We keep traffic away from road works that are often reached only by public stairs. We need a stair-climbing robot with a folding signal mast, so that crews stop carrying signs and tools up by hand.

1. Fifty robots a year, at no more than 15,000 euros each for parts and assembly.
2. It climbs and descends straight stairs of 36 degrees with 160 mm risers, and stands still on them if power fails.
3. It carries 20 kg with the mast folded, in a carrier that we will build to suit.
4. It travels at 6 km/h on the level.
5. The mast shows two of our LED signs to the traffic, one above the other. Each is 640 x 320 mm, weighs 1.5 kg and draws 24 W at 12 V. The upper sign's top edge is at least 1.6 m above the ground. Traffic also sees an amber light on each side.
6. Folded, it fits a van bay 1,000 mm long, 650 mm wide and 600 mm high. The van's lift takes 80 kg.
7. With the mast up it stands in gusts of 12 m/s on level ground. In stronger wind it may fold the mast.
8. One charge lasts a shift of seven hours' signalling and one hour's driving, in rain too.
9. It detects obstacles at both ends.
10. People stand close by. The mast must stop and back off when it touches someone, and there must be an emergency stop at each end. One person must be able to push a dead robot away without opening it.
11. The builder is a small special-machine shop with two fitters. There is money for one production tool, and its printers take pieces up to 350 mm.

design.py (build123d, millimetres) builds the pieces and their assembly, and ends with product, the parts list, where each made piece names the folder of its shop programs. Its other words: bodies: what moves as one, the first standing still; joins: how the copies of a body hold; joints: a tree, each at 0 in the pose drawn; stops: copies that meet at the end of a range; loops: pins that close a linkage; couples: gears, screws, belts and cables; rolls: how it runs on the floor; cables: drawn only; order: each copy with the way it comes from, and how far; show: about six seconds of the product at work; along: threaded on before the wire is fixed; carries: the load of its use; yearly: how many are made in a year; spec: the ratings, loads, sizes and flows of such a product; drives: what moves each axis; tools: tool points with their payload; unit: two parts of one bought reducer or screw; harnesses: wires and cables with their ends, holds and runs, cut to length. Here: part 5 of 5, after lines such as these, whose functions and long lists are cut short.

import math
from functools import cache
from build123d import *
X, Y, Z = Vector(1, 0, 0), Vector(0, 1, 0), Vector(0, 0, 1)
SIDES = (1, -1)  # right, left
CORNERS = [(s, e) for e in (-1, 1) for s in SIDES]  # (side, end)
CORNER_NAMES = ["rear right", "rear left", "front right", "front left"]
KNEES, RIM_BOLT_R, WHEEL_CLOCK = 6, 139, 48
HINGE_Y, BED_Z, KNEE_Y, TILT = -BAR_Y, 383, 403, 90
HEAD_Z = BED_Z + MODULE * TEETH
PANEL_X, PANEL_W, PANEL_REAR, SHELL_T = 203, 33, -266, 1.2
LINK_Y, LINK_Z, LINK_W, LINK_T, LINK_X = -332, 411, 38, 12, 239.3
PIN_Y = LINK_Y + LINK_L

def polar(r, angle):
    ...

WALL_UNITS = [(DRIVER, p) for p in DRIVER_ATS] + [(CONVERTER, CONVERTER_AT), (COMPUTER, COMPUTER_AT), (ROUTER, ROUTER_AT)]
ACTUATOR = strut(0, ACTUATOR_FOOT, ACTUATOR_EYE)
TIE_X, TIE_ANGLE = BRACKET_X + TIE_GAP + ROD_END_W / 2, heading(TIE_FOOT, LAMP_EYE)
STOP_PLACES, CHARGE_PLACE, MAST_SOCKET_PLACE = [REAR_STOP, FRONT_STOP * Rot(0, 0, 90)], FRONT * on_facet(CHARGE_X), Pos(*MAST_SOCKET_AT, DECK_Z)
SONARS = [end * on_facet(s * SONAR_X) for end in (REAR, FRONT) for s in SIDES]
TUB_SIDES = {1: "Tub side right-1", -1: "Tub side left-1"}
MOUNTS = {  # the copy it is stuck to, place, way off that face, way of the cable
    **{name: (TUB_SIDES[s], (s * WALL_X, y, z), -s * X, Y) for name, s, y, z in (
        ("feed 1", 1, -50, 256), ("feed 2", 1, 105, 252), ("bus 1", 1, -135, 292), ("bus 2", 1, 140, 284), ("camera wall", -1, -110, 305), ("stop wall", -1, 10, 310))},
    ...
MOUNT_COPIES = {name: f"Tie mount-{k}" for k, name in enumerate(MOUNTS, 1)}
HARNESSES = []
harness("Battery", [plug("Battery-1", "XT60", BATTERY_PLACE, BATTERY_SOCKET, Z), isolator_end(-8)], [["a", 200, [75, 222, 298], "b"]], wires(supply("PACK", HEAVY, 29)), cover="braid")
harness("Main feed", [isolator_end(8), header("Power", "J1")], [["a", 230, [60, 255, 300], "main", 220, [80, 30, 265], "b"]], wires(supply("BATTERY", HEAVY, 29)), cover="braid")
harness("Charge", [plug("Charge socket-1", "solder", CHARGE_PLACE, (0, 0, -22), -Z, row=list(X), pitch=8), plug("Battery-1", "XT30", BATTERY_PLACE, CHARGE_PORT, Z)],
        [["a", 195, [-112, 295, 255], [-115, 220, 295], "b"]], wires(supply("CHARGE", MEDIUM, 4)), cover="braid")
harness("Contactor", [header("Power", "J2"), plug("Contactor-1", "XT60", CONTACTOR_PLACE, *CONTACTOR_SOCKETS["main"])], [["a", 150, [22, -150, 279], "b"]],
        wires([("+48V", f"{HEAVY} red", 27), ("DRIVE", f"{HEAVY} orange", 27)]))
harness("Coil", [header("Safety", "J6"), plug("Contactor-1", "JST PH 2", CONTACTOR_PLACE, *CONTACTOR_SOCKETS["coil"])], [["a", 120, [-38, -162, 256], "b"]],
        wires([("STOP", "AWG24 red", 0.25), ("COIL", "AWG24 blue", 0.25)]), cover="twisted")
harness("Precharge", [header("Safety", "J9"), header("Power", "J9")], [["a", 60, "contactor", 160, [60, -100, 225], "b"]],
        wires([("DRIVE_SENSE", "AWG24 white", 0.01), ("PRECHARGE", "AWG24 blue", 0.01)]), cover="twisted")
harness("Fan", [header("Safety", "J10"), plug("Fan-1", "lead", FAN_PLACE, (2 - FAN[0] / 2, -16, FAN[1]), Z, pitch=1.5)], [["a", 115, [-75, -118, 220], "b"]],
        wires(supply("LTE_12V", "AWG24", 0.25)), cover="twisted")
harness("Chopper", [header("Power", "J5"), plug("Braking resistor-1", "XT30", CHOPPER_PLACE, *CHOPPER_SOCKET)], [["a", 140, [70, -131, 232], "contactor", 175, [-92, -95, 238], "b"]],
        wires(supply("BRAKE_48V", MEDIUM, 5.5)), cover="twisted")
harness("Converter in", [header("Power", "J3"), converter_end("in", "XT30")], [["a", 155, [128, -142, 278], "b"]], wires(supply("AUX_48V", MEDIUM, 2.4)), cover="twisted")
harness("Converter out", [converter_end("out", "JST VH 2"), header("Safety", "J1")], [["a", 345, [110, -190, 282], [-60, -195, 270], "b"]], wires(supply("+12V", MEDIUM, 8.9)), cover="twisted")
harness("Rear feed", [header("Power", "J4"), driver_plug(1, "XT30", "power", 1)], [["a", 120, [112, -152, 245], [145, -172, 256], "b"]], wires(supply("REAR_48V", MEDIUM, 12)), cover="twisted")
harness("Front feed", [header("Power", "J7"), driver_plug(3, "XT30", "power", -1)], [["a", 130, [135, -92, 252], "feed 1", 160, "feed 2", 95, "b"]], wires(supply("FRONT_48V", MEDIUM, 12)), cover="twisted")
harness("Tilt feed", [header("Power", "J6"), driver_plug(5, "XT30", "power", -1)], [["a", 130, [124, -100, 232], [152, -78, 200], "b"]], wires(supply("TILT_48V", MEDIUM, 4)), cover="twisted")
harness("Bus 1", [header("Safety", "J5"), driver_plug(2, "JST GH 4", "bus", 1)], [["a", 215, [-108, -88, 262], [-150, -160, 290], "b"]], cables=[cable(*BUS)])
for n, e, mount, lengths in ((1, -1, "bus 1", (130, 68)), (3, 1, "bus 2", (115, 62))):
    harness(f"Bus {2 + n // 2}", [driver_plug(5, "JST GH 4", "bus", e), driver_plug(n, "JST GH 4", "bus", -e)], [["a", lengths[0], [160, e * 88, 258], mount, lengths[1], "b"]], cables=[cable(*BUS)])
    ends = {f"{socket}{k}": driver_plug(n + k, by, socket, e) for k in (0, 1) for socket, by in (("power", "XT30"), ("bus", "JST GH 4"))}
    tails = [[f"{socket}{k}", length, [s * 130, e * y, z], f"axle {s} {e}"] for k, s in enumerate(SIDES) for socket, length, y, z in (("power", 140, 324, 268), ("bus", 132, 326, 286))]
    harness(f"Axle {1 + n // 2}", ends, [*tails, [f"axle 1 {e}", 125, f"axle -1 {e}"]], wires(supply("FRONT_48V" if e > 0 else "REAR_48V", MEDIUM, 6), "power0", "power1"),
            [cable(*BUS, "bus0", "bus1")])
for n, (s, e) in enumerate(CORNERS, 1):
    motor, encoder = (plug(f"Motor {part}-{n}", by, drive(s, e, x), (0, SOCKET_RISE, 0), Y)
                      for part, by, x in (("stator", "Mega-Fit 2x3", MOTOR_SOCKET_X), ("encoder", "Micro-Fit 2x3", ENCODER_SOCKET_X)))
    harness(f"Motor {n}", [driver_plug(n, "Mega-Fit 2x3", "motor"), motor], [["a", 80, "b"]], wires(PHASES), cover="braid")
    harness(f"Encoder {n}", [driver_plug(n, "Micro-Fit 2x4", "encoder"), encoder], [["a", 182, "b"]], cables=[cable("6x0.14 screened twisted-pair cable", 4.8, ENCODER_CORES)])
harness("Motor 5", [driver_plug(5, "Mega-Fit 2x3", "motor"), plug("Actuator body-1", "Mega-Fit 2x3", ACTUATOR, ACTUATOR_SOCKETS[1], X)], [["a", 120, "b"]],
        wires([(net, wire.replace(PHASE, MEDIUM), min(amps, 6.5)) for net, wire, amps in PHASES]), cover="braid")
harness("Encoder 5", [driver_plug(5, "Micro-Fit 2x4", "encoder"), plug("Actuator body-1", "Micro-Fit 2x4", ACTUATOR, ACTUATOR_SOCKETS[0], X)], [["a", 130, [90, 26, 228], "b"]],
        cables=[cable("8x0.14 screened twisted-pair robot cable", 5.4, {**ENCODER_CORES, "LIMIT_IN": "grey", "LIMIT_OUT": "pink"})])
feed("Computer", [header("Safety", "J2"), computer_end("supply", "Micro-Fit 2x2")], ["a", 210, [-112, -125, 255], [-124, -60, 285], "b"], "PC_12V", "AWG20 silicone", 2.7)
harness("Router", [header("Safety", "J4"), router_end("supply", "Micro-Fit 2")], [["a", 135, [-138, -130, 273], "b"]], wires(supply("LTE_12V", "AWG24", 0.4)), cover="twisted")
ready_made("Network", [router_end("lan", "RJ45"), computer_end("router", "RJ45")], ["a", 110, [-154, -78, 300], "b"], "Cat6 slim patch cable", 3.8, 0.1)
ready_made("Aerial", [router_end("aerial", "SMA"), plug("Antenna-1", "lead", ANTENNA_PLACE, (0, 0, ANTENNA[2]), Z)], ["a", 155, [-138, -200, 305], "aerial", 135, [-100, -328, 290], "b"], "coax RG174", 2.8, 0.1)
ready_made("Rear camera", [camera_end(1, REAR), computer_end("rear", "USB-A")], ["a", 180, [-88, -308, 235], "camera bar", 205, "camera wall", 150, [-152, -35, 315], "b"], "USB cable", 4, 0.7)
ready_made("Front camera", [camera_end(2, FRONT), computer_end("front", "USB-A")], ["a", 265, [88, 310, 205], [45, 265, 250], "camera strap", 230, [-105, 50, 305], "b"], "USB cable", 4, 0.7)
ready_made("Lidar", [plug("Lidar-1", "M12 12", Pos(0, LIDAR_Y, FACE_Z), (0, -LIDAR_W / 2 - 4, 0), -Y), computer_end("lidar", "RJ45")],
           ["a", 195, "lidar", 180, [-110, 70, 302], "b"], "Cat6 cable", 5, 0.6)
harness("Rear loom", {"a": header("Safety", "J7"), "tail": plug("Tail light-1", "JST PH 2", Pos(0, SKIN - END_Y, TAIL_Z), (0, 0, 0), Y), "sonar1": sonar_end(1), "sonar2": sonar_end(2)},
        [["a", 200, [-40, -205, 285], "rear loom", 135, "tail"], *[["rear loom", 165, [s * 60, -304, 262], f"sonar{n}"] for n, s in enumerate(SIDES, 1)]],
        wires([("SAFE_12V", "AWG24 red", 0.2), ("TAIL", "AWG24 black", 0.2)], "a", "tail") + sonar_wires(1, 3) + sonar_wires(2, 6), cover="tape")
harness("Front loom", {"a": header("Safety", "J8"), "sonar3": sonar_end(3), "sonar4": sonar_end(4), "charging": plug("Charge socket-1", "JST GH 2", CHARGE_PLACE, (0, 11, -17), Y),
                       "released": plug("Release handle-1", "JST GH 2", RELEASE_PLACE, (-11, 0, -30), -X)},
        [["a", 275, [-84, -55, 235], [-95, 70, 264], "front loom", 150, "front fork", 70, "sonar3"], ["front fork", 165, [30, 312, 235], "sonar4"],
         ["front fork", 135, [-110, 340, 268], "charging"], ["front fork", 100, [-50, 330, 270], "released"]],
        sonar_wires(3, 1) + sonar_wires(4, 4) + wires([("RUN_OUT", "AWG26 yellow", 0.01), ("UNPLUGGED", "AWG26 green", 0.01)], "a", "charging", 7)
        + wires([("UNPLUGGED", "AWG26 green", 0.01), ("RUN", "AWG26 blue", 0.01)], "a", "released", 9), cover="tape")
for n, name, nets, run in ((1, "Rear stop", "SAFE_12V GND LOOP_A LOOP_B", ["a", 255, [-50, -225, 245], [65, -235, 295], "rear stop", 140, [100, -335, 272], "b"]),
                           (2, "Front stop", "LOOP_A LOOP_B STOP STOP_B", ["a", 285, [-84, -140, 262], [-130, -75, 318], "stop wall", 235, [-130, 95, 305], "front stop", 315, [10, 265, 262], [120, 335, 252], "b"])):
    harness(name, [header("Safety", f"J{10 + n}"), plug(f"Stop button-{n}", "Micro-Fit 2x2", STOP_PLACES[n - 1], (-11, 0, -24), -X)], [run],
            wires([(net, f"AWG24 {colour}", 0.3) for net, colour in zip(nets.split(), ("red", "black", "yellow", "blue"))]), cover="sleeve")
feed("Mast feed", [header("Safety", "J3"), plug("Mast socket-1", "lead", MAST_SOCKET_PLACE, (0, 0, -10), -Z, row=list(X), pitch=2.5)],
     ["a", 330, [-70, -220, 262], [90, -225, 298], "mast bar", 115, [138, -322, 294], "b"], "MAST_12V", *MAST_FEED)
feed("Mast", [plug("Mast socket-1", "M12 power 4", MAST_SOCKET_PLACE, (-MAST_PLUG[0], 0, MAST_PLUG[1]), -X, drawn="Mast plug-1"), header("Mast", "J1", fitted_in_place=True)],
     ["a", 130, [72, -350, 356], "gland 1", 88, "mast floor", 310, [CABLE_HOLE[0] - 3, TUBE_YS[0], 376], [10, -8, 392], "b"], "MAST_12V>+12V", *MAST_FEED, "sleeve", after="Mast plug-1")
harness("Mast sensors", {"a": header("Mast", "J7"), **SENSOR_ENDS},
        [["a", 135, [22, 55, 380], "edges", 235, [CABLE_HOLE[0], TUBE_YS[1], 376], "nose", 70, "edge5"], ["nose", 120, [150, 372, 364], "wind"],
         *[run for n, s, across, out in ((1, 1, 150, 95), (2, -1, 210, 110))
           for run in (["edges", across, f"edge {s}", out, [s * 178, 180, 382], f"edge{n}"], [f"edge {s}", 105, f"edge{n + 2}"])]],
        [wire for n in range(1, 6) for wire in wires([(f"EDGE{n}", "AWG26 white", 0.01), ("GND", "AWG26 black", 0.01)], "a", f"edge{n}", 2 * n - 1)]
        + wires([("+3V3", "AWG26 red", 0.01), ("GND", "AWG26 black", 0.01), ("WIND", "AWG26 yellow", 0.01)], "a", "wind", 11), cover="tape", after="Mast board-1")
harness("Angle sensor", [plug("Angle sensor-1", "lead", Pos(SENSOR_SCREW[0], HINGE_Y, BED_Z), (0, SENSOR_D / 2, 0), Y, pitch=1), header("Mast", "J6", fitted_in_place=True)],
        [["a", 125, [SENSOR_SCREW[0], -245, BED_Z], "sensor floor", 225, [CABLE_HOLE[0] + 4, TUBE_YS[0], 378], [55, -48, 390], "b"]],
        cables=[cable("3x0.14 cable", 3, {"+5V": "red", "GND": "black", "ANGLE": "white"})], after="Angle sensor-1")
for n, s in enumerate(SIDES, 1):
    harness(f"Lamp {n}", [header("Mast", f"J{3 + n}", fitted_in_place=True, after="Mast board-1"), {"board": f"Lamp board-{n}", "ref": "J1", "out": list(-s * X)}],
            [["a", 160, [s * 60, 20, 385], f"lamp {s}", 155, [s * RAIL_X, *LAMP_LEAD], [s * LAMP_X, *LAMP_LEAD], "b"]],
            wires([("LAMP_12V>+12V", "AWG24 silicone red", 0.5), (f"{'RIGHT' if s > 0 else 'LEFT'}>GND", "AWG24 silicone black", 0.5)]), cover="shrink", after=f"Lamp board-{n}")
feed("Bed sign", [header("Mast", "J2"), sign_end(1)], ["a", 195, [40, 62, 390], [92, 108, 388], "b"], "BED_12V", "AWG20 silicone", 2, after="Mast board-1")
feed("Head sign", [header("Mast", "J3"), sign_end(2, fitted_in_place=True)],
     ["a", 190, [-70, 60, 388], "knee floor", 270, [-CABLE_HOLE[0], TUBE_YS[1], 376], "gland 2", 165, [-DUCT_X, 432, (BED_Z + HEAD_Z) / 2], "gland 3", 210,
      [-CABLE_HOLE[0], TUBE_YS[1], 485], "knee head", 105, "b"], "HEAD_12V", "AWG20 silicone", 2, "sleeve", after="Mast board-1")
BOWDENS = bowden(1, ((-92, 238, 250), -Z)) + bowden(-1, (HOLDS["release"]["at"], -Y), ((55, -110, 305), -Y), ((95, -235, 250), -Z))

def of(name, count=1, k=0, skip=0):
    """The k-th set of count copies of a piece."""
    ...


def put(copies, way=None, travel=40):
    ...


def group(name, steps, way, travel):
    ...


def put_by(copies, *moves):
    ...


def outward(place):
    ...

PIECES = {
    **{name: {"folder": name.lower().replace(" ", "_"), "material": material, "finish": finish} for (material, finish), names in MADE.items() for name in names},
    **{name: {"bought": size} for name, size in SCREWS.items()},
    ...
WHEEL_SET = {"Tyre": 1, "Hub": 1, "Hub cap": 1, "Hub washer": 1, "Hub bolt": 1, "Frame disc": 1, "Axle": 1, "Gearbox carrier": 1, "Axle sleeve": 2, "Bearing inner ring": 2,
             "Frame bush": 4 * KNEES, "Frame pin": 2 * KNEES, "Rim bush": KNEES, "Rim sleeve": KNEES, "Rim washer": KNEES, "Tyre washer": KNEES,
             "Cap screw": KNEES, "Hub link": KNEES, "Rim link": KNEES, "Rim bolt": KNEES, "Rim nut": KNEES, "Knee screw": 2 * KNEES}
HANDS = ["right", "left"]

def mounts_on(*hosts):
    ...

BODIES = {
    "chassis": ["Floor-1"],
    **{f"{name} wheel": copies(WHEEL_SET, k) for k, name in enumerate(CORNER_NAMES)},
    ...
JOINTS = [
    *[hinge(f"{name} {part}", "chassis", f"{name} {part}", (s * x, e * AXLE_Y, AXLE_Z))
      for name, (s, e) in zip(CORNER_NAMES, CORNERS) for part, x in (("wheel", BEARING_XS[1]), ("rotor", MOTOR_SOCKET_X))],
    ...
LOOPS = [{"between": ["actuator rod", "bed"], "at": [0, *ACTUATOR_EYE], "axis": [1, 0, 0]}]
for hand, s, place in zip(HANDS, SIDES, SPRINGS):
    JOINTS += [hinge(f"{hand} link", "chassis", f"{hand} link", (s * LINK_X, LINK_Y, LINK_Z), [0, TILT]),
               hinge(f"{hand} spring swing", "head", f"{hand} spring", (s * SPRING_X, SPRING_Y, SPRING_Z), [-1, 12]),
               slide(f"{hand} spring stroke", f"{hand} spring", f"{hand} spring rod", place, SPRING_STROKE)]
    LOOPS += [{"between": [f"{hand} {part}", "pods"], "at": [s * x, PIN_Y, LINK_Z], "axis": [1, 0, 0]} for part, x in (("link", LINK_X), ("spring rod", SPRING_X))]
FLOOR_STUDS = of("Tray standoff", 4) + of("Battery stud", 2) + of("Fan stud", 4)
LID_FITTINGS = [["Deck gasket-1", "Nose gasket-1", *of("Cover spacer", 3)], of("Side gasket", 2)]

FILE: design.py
JOINS = [
    ["Floor bar-1", "Floor-1", "weld"], *[[member, wall, "weld"] for wall in TUB_SIDES.values() for member in ("Floor-1", "Floor bar-1")],
    *[[copy, "Floor-1", "press"] for copy in FLOOR_STUDS + of("Clinch nut", 12)],
    *[[copy, TUB_SIDES[s], "press"] for k, s in enumerate(SIDES) for copy in of("Lip standoff", 5, k)],
    *[[copy, "Rear deck-1", "press"] for copy in of("Deck standoff", 4)],
    *[[copy, "Equipment tray-1" if k < 12 else "Bed shell-1", "press"] for k, copy in enumerate(of("Board standoff", 18))],
    *[[f"{name}-{k}", f"Bearing housing-{k}", how] for k in range(1, 5) for name, how in (("Lip seal", "press"), ("Circlip", "snap"))],
    *[[f"Ultrasonic sensor-{k + 1}", f"{cap}-1", "snap"] for k, cap in enumerate(("Rear cap", "Rear corner", "Front cap", "Front corner"))],
    ["Tail light-1", "Rear cap-1", "glue"], ["Lidar gasket-1", "Front cap-1", "glue"], *[[mat, "Floor-1", "glue"] for mat in of("Splash mat", 2)], ["Antenna-1", "Rear corner-1", "glue"],
    *[[MOUNT_COPIES[name], host, "glue"] for name, (host, *_) in MOUNTS.items()],
    *[[copy, seat, "press"] for copy, seat in zip(of("Lead bush", 4), of("Bed rail", 2) + of("Lamp back", 2))],
    *[[bush, f"Cross tube-{n}", "snap"] for bush, n in zip(of("Tube bush", 4), (1, 2, 2, 4))], ["Battery pad-1", "Battery-1", "glue"],
    *[[copy, "Bay cover-1", "glue"] for lot in LID_FITTINGS for copy in lot], ["Coaming-1", "Rear deck-1", "glue"], ["Rain hood-1", "Actuator body-1", "glue"],
    *[[f"Nose rivet nut-{k + 1}", f"Nose tube-{k // 2 + 1}", "crimp"] for k in range(4)], *[[copy, "Nose tube-2", "crimp"] for copy in of("Rivet nut", 2, skip=8)],
    *[[copy, f"Cross tube-{k // 2 + 1}", "crimp"] for k, copy in enumerate(of("Rivet nut", 8))],
    *[[copy, "Bed shell-1", "glue"] for copy in [*of("Safety edge", 2), "Nose safety edge-1", *of("Side plate", 2)]],
    *[[copy, "Bed bezel-1", "glue"] for copy in [*of("Safety edge", 2, 1), "Sign seal-1"]], ["Sign seal-2", "Head bezel-1", "glue"],
    *[[f"Knee duct-{n}", f"Nose tube-{n}", "glue"] for n in (1, 2)],
    # TIG welds, made in a jig that sets the frame's outer size
    *[[member, rail, "weld"] for rail in of("Bed rail", 2) for member in ["Rear bar-1", "Nose tube-1", *of("Cross tube", 2)]],
    *[[member, rail, "weld"] for rail in of("Head rail", 2) for member in ["Nose tube-2", *of("Cross tube", 3, skip=2)]],
    *[[cheek, member, "weld"] for cheek in of("Lever cheek", 2) for member in ("Rear bar-1", "Cross tube-1")],
    # Structural acrylic under the lugs and the top panel
    *[[copy, "Head shell-1", "glue"] for copy in [*of("Lug", 10), "Twin lug-1", *of("Nose pad", 2)]],
    *[[copy, "Bed shell-1", "glue"] for copy in [*of("Lug", 3, skip=10), "Hinge lug-1"]], *[[copy, "Bed bezel-1", "glue"] for copy in of("Leaf cap", 2)],
    *[["Top panel-1", member, "glue"] for member in of("Cross tube", 3, skip=2)],
    *[[f"{bush}-{k + 1}", f"{seat}-{k // share + 1}", "press"] for bush, seat, seats, share in (
        ("Leaf bush", "Hinge leaf", 2, 2), ("Link bush", "Long link", 2, 2), ("Knee bush", "Gear", 4, 1), ("Frame bush", "Hub link", 4 * KNEES, 4), ("Rim bush", "Rim link", 4 * KNEES, 1),
        ("Bar pin", "Cross bar", 1, 4), ("Post dowel", "Link post", 2, 2)) for k in range(seats * share)],
]


def drive_steps(k):
    out, n = CORNERS[k][0] * X, k + 1
    rings = [[f"Bearing {ring} ring-{2 * k + i}" for ring in ("inner", "outer")] for i in (1, 2)]
    sleeves = of("Axle sleeve", 2, k)
    spindle = [put(f"Axle-{n}"), put(rings[0], out, 75), put(sleeves[0], out, 60), put(rings[1], out, 50), put(sleeves[1], out, 35)]
    cartridge = [put(f"Bearing housing-{n}"), *group(f"spindle {n}", spindle, -out, 100), put(f"Circlip-{n}", -out, 30), put(f"Lip seal-{n}", out, 35)]
    gearmotor = [f"{part}-{n}" for part in ("Gearbox case", "Gearbox carrier", "Motor stator", "Motor rotor", "Motor brake", "Motor encoder")]
    return [put_by(gearmotor, -4.5 * out, 240 * Z)], [put(f"{'Rear' if k < 2 else 'Front'} brace-{k % 2 + 1}", out), *group(f"bearing unit {n}", cartridge, out, 40), put(of("Housing bolt", 4, k), out, 25)]


def wheel_steps(k):
    out, n = CORNERS[k][0] * X, k + 1
    steps = [put(f"Hub-{n}"), put(f"Tyre-{n}", out), put(f"Frame disc-{n}", -out, 10), put(of("Rim sleeve", KNEES, k), out, 45), put(of("Tyre washer", KNEES, k), out, 5), put(of("Rim bolt", KNEES, k), out, 55),
             *[put(of(name, WHEEL_SET[name], k), -out, 16) for name in ("Rim link", "Rim bush", "Rim washer", "Rim nut")]]
    for link in range(KNEES * k, KNEES * n):
        bushes = of("Frame bush", 4, link)
        steps += group(f"hub link {link + 1}", [put(of("Hub link", 1, link)), put(bushes[::2], out, 8), put(bushes[1::2], -out, 8)], -out, 16)
    steps += [put(of(name, WHEEL_SET[name], k), -out, 22) for name in ("Frame pin", "Knee screw")]
    return [*group(f"wheel {n}", steps, out, 45), put(f"Hub washer-{n}", out, 15), put(f"Hub bolt-{n}", out, 30), put(f"Hub cap-{n}", out, 10), put(of("Cap screw", KNEES, k), out, 50)]


def rivet_steps(p):
    back = Z if p else -Z
    return [put(of("Nose rivet nut", 2, p), back, 20), put(of("Rivet nut", 4, p), -back, 30)]


def panel_steps(p):
    """Nose bolts, knee duct and gears of the bed (0) or the head (1)."""
    back = Z if p else -Z
    steps = [put(of("Nose washer", 2, p), back, 5), put(of("Pad bolt" if p else "Nose bolt", 2), back, 20),
             *group(f"duct {p + 1}", [put(f"Knee duct-{p + 1}"), put(f"Gland nut-{p + 1}", -back, 25), put(f"Gland-{p + 2}", -Y, 12)], -back, 45)]
    for k, s in enumerate(SIDES, 2 * p):
        steps += [put(of(name, count, k), s * X, 25) for name, count in (("Gear arm", 1), ("Gear", 1), ("Knee bush", 1), ("Gear screw", 4), ("Arm bolt", 2))]
    return steps


def lamp_steps(k):
    out, n = SIDES[k] * X, k + 1
    along, (ends, spacers, caps) = Vector(0, *polar(1, TIE_ANGLE)), (of(name, 2, k) for name in ("Rod end", "Tie spacer", "Lamp cap"))
    tie = [put(f"Tie rod-{n}"), put(ends[0], -along, 20), put(ends[1], along, 20)]
    lamp = [put(f"Lamp board-{n}"), put(f"Lamp tube-{n}", Z, 345), put(caps[1], -Z, 20), put(caps[0], Z, 20), put(f"Lamp back-{n}", -out, 10), put(of("Lamp screw", 4, k), -out, 20),
            put(f"Lead bush-{n + 2}", -out, 10)]
    return [put(of("Side bracket", 3, k) + of("Lead bush", 1, k), out, 10), put(of("Bracket screw", 6, k), out, 15), put([spacers[0], f"Lamp stay-{n}"], out, 10), *group(f"tie {n}", tie, out, 20),
            put(of("Stay bolt", 2, k) + of("Tie bolt", 1, k), out, 30), put([spacers[1], f"Lamp spacer-{n}"], out, 10), *group(f"lamp {n}", lamp, out, 30),
            put([f"Lamp bolt-{n}", f"Eye bolt-{n}"], -out, 35)]


def end_steps(k, cap, corner, fittings, corner_fittings):
    out, facet = (Y if k else -Y), outward(SONARS[2 * k])
    wide = [put(cap), put(f"Ultrasonic sensor-{2 * k + 1}", facet, 25), put(f"Depth camera-{k + 1}", -out, 40), put(of("Camera screw", 2, k), Z, 12), *fittings,
            put(f"Panel nut-{k + 1}", -facet if k else Y, 30)]
    return [*group(f"corner {k + 1}", [put(corner), put(f"Ultrasonic sensor-{2 * k + 2}", facet, 25), *corner_fittings], out, 80), *group(f"end {k + 1}", wide, out, 170), put(of("End screw", 3, k), out, 50)]


def wall_steps(k, name):
    s, y, _ = WALL_UNITS[k][1]
    moves = [-47 * s * X, -math.copysign(40, y) * Y, 230 * Z]
    return [put_by(name, *moves), put_by(of("Wall screw", 2, k), *moves)]


def link_steps(k):
    """The link goes onto its knee pin raised by 60 degrees, and swings down behind the lamp."""
    build, fit = group(f"link {k + 1}", [put(f"Long link-{k + 1}"), put(of("Link bush", 2, k), SIDES[k] * X, 10)], SIDES[k] * X, 30)
    return [build, {**fit, "turn": {"at": [0, PIN_Y, LINK_Z], "axis": [1, 0, 0], "angle": -60}}]


def both(name, count=1, travel=25, way=1, skip=0):
    """The right and then the left copies, from outside (or inside)."""
    return [put(of(name, count, k, skip), way * s * X, travel) for k, s in enumerate(SIDES)]


DRIVES = [drive_steps(k) for k in range(4)]
TRAY_STEPS = [put("Equipment tray-1"), put(of("Board standoff", 12), -Z, 12), put(["Contactor-1", "Braking resistor-1"], Z, 10), put(of("Unit screw", 4), Z, 12),
              put(["Power board-1", "Safety board-1"], Z, 60), put(of("Board screw", 12), Z, 10), put_by(mounts_on("Contactor-1"), 5 * Y, 40 * Z)]
BED_STEPS = [
    put("Rear bar-1"), put(of("Lever cheek", 2), Y, 10), put("Cross tube-1", Y, 10), put("Bed rail-1", X, 10), put(["Cross tube-2", "Nose tube-1"], -X, 10), put("Bed rail-2", -X, 10),
    *rivet_steps(0), put(of("Tube bush", 3), Y, 30),
    *group("bed pan", [put("Bed shell-1"), put(of("Board standoff", 6, 2), -Z, 12)], -Z, 70), *panel_steps(0),
    put(mounts_on("Bed shell-1"), Z, 70), put(of("Safety edge", 2), -Z, 15), put("Nose safety edge-1", Y, 35), *both("Side plate"),
    *both("Lug", skip=10), put(["Lug-13", "Hinge lug-1"], -Y, 10), *lamp_steps(0), *lamp_steps(1), put("Mast board-1", Z, 60), put(of("Board screw", 6, 2), Z, 10)]
# The shaft lines the pedestals up while they are bolted down. It is drawn back for the loose leaves, and the bed is bolted to these last
HINGE_STEPS = [
    *group("hinge", [put("Hinge shaft-1"), put("Pedestal-2", X, 340), put("Pedestal-1", X, 90)], Z, 20), put([*of("Pedestal bolt", 8), "Deck bolt-1"], Z, 30),
    *[{"group": f"leaf {k + 1}", "steps": [put(f"Hinge leaf-{k + 1}"), *both("Leaf bush", skip=2 * k)]} for k in (0, 1)],
    *[{**put(f"@leaf {k + 1}", Z, 70), "aside": {"Hinge shaft-1": [s * -130, 0, 0]}} for k, s in enumerate(SIDES)],
    {"group": "bed", "steps": BED_STEPS}, put_by("@bed", 2 * (Y + Z), 280 * Z), put(of("Leaf bolt", 8), -Y, 25), put("Gland-1", -Y, 12),
    *group("angle sensor", [put(["Angle sensor-1", "Angle sensor hub-1"]), put("Sensor bracket-1", -X, 50), put(of("Sensor screw", 2), -X, 20)], X, 50),
    put(of("Foot screw", 2), -Y, 50), put(of("Set screw", 2), Z, 12), put([*of("Set screw", 2, 1), "Hub screw-1"], -Y, 12)]
HEAD_STEPS = [
    put("Head rail-1"), put([*of("Cross tube", 3, skip=2), "Nose tube-2"], -X, 10), put("Head rail-2", -X, 10),
    *rivet_steps(1), put(of("Rivet nut", 2, skip=8), Y, 15), put("Tube bush-4", Y, 30), put("Head shell-1", Z, 70), put(of("Nose pad", 2), Z, 10), *panel_steps(1),
    put("Stop block-1", Y, 10), put(of("Stop screw", 2), Y, 25),
    *both("Side bracket", skip=6), *both("Bracket screw", 2, skip=12), *both("Spring guard"), *both("Guard screw", 2), *both("Lug", 4), put(["Lug-9", "Lug-10", "Twin lug-1"], -Y, 10),
    put("Head bezel-1", -Z, 45), put(of("Lug screw", 12), Z, 40), put("Sign seal-2", -Z, 10), put("LED sign-2", -Z, 40), put(of("Sign screw", 4, 1), -Z, 22), put(mounts_on("LED sign-2"), Z, 60)]
ORDER = [
    put("Floor-1"), put("Floor bar-1", Z, 70), *[put(wall, s * X, 20) for s, wall in TUB_SIDES.items()],
    put(FLOOR_STUDS, -Z, 100), put(of("Clinch nut", 12), Z, 240), put(of("Lip standoff", 10), -Z, 240), put(of("Splash mat", 2), Z, 240),
    *[put_by(mounts_on(wall), -10 * s * X, 100 * Z) for s, wall in TUB_SIDES.items()],
    *[step for motor, bearing in DRIVES for step in motor + bearing],
    put(["Actuator clevis-1", "Fan-1"], Z, 180), put(of("Clevis bolt", 4), -Y, 25), put(of("Fan nut", 4), Z, 180),
    *group("rear bar", [put("Cross bar-1"), put(mounts_on("Cross bar-1"), -Z, 10)], Z, 30),
    *group("front bar", [put("Cross bar-2"), put(mounts_on("Cross bar-2"), -Z, 10)], Z, 30),
    *both("Bar pin", 2), *[put(of("Bar bolt", 2, k), s * X, 20) for k, (s, _) in enumerate(CORNERS)],
    *[put(cover, s * X, 90) for hand, s, n in zip(HANDS, SIDES, (1, 2)) for cover in (f"Waist panel-{n}", f"Waist panel-{n + 2}", f"Front fender {hand}-1")],
    *[put_by(of("Cover screw", 4, k) + of("Fender screw", 2, 2 * k + 1), -60 * s * X, 40 * Z, -60 * Y, 90 * Z) for k, s in enumerate(SIDES)],
    *[step for k, name in enumerate(("Motor driver-5", "Converter-1", "Computer-1", "Router-1"), 4) for step in wall_steps(k, name)],
    *group("tray", TRAY_STEPS, Z, 230), put(of("Tray screw", 4), Z, 230),
    put(["Actuator body-1", "Actuator rod-1"], Z, 220), put_by("Clevis pin-1", -100 * X, 200 * Z), put("Pin clip-1", -Y, 15),
    put("Battery tray-1", Z, 240), *[step for k in range(4) for step in wall_steps(k, f"Motor driver-{k + 1}")],
    put("Battery-1", Z, 240), put("Battery pad-1", Z, 120), put("Battery strap-1", Z, 240), put(of("Battery nut", 2) + mounts_on("Battery strap-1"), Z, 240),
    *end_steps(1, "Front cap-1", "Front corner-1", [put("Charge socket-1", outward(CHARGE_PLACE), 30), put("Release handle-1", Y, 50), put("Panel nut-3", -Y, 45)],
               [put(["Isolator-1", "Stop button-2"], Y, 35), put(["Isolator nut-1", "Panel nut-4"], -Y, 35)]),
    put("Lidar gasket-1", Y, 10), put("Lidar plate-1", Y, 110), put(of("Plate bolt", 4), Z, 25), put_by("Lidar-1", 3 * (Y - Z), -10 * Z), put(of("Lidar screw", 4), Z, 12),
    *group("deck", [put("Rear deck-1"), put(of("Deck standoff", 4), -Z, 10), put("Coaming-1", Z, 10)], outward(ACTUATOR), 130), put("Rain hood-1", outward(ACTUATOR), 110),
    *group("lid", [put("Bay cover-1"), *[put(lot, -Z, 10) for lot in LID_FITTINGS]], Z, 80), put([*of("Deck screw", 14), "Deck bolt-2", *of("Bed buffer", 2)], Z, 20),
    *HINGE_STEPS,
    put("Rear fender right-1", X, 90), put("Rear fender left-1", -X, 90), *[put_by(of("Fender screw", 2, 2 * k), -22 * s * X, -150 * Y) for k, s in enumerate(SIDES)],
    put(of("Link post", 2), -Y, 50), *both("Post dowel", 2, 25, -1), *both("Post bolt", 4, 30, -1),
    *end_steps(0, "Rear cap-1", "Rear corner-1", [put("Stop button-1", -Y, 45), put("Mast socket-1", Z, 15), put("Socket nut-1", -Z, 10), put("Tail light-1", -Y, 10)], [put("Antenna-1", Y, 40)]),
    put("Mast plug-1", Z, 12),
    put("Skid-1", -Z, 80), put(of("Belly screw", 8) + of("Chin screw", 4), -Z, 80), put("Clevis pin-2", -X, 45), put("Pin clip-2", -Y, 15),
    *group("bezel", [put("Bed bezel-1"), put([*of("Head buffer", 2), "Sign seal-1", *of("Safety edge", 2, 1), "Wind sensor-1"], Z, 25), put(of("Leaf cap", 2), Z, 15),
                     put([*of("Buffer nut", 2), "Sensor nut-1"], -Z, 25)], Z, 45),
    put(of("Bezel screw", 6), Z, 12), put("LED sign-1", Z, 40), put(of("Sign screw", 4), Z, 22),
    *group("head", HEAD_STEPS, Z, 120), put(of("Knee shaft", 2), X, 460),
    *[step for k, s in enumerate(SIDES) for step in group(f"pod {k + 1}", [put(f"Pod plate {HANDS[k]}-1"), put(f"Nip guard-{k + 1}", -s * X, 10), put(of("Nip screw", 2, k), -s * X, 20)], s * X, 30)],
    *[put([f"{name}-{k + 1}", f"{name}-{k + 3}"], s * X, 20) for k, s in enumerate(SIDES) for name in ("Shaft washer", "Shaft bolt")],
    put("Pod cover right-1", X, 35), put("Pod cover left-1", -X, 35), *both("Pod screw", 2, 30),
    *both("Knee pin"), *link_steps(0), *link_steps(1), *both("Link eccentric", way=-1), *both("Post pin", 1, 30, -1), *both("Spring pin"),
    *both("Link bolt", 1, 40, -1), *both("Link washer"), *both("Link nut"), put(of("Set screw", 2, 2), -Y, 15), put(of("Set screw", 2, 3), Y, 15), *both("Knee spacer"),
    *[put([f"Gas spring {part}-{k + 1}" for part in ("cylinder", "rod", "eye")], s * X, 25) for k, s in enumerate(SIDES)],
    *both("Knee washer"), *both("Knee bolt", 1, 55), *both("Eye washer"), *both("Spring bolt", 1, 50), put("Top panel-1", Z, 10),
    *[step for k in range(4) for step in wheel_steps(k)],
]
PAYLOAD_KG, PAYLOAD_Y = 20, 420

product = {
    "name": "Stair-climbing robot with folding signal mast",
    "yearly": 50,
    "pieces": PIECES, "bodies": BODIES, "joins": JOINS, "joints": JOINTS, "loops": LOOPS, "order": ORDER, "harnesses": HARNESSES, "cables": BOWDENS,
    "couples": [{"follows": "unfold", "drive": "knee", "ratio": 1, "between": ["Gear-3", "Gear-1"]},
                *[{"follows": f"{name} rotor", "drive": f"{name} wheel", "ratio": 30, "between": [f"Motor rotor-{n}", f"Gearbox carrier-{n}"], "unit": True}
                  for n, name in enumerate(CORNER_NAMES, 1)]],
    "stops": [{"joint": "tilt", "at": 0, "between": ["Bed shell-1", "Bed buffer-1"]}, {"joint": "tilt", "at": TILT, "between": ["Stop block-1", "Nose safety edge-1"]}],
    "drives": [*[{"joint": f"{name} wheel", "by": [f"Motor stator-{n}", f"Motor rotor-{n}"], "rated": 33, "peak": 75, "speed": 640, "brake": True}
                 for n, name in enumerate(CORNER_NAMES, 1)],
               # The actuator pushes on an arm of 91 to 130 mm and uses 184 of its 200 stroke; its limit switches are set to the two stops. Rated at the least arm;
               # its driver caps it at 2,500 N, which is 228 N m there
               {"joint": "tilt", "by": ["Actuator body-1", "Actuator rod-1"], "rated": 360, "peak": 450, "speed": 15, "brake": True}],
    # A touch on a safety edge, or 28 N m more than the mast's weight asks, stops the mast and backs it off; the last 10 degrees at each end are run slowly.
    # The payload rides on the folded mast only, centred over its nose, in a carrier that the head's two M6 nose bolts hold. On stairs the nose points uphill both ways.
    # With the load's centre 150 above the top, the centre of mass is 387 ahead of the rear axle and 205 above it. About a stair edge 148 to 117 ahead of that axle
    # it tips at 42.4 to 46.6 degrees (empty at 41.7 to 47.7), against a pitch of 39 on sagging tyres, and its weight holds the nose down with 150 N m (empty 109).
    # So it takes stairs at 0.2 m/s at most, with each rear drive held to 65 N m (empty 48), and the tilt sensor backs them off at 41 degrees.
    # With the mast up it only creeps, on 3 degrees of slope at most, where it tips at 13 m/s; the wind sensor folds the mast at a mean of 8 m/s, whose gusts reach 12
    "tools": [{"on": "Top panel-1", "at": [0, PAYLOAD_Y, HEAD_Z + PANEL_W], "payload_kg": PAYLOAD_KG}],
    "carries": [{"on": ["Top panel-1"], "newtons": 10 * PAYLOAD_KG}],
    "rolls": {"along": [0, 1, 0], "wheels": [[f"{name} wheel", f"Tyre-{n}"] for n, name in enumerate(CORNER_NAMES, 1)]},
    "show": [{"move": {"roll": 600}, "seconds": 1.5}, {"move": {"tilt": TILT}, "seconds": 2.5}, {"light": True, "seconds": 1}, {"move": {"tilt": 0, "roll": 0}, "seconds": 2}],
    "spec": {"grams": 60000, "volts": 48, "run_hours": 8},
}
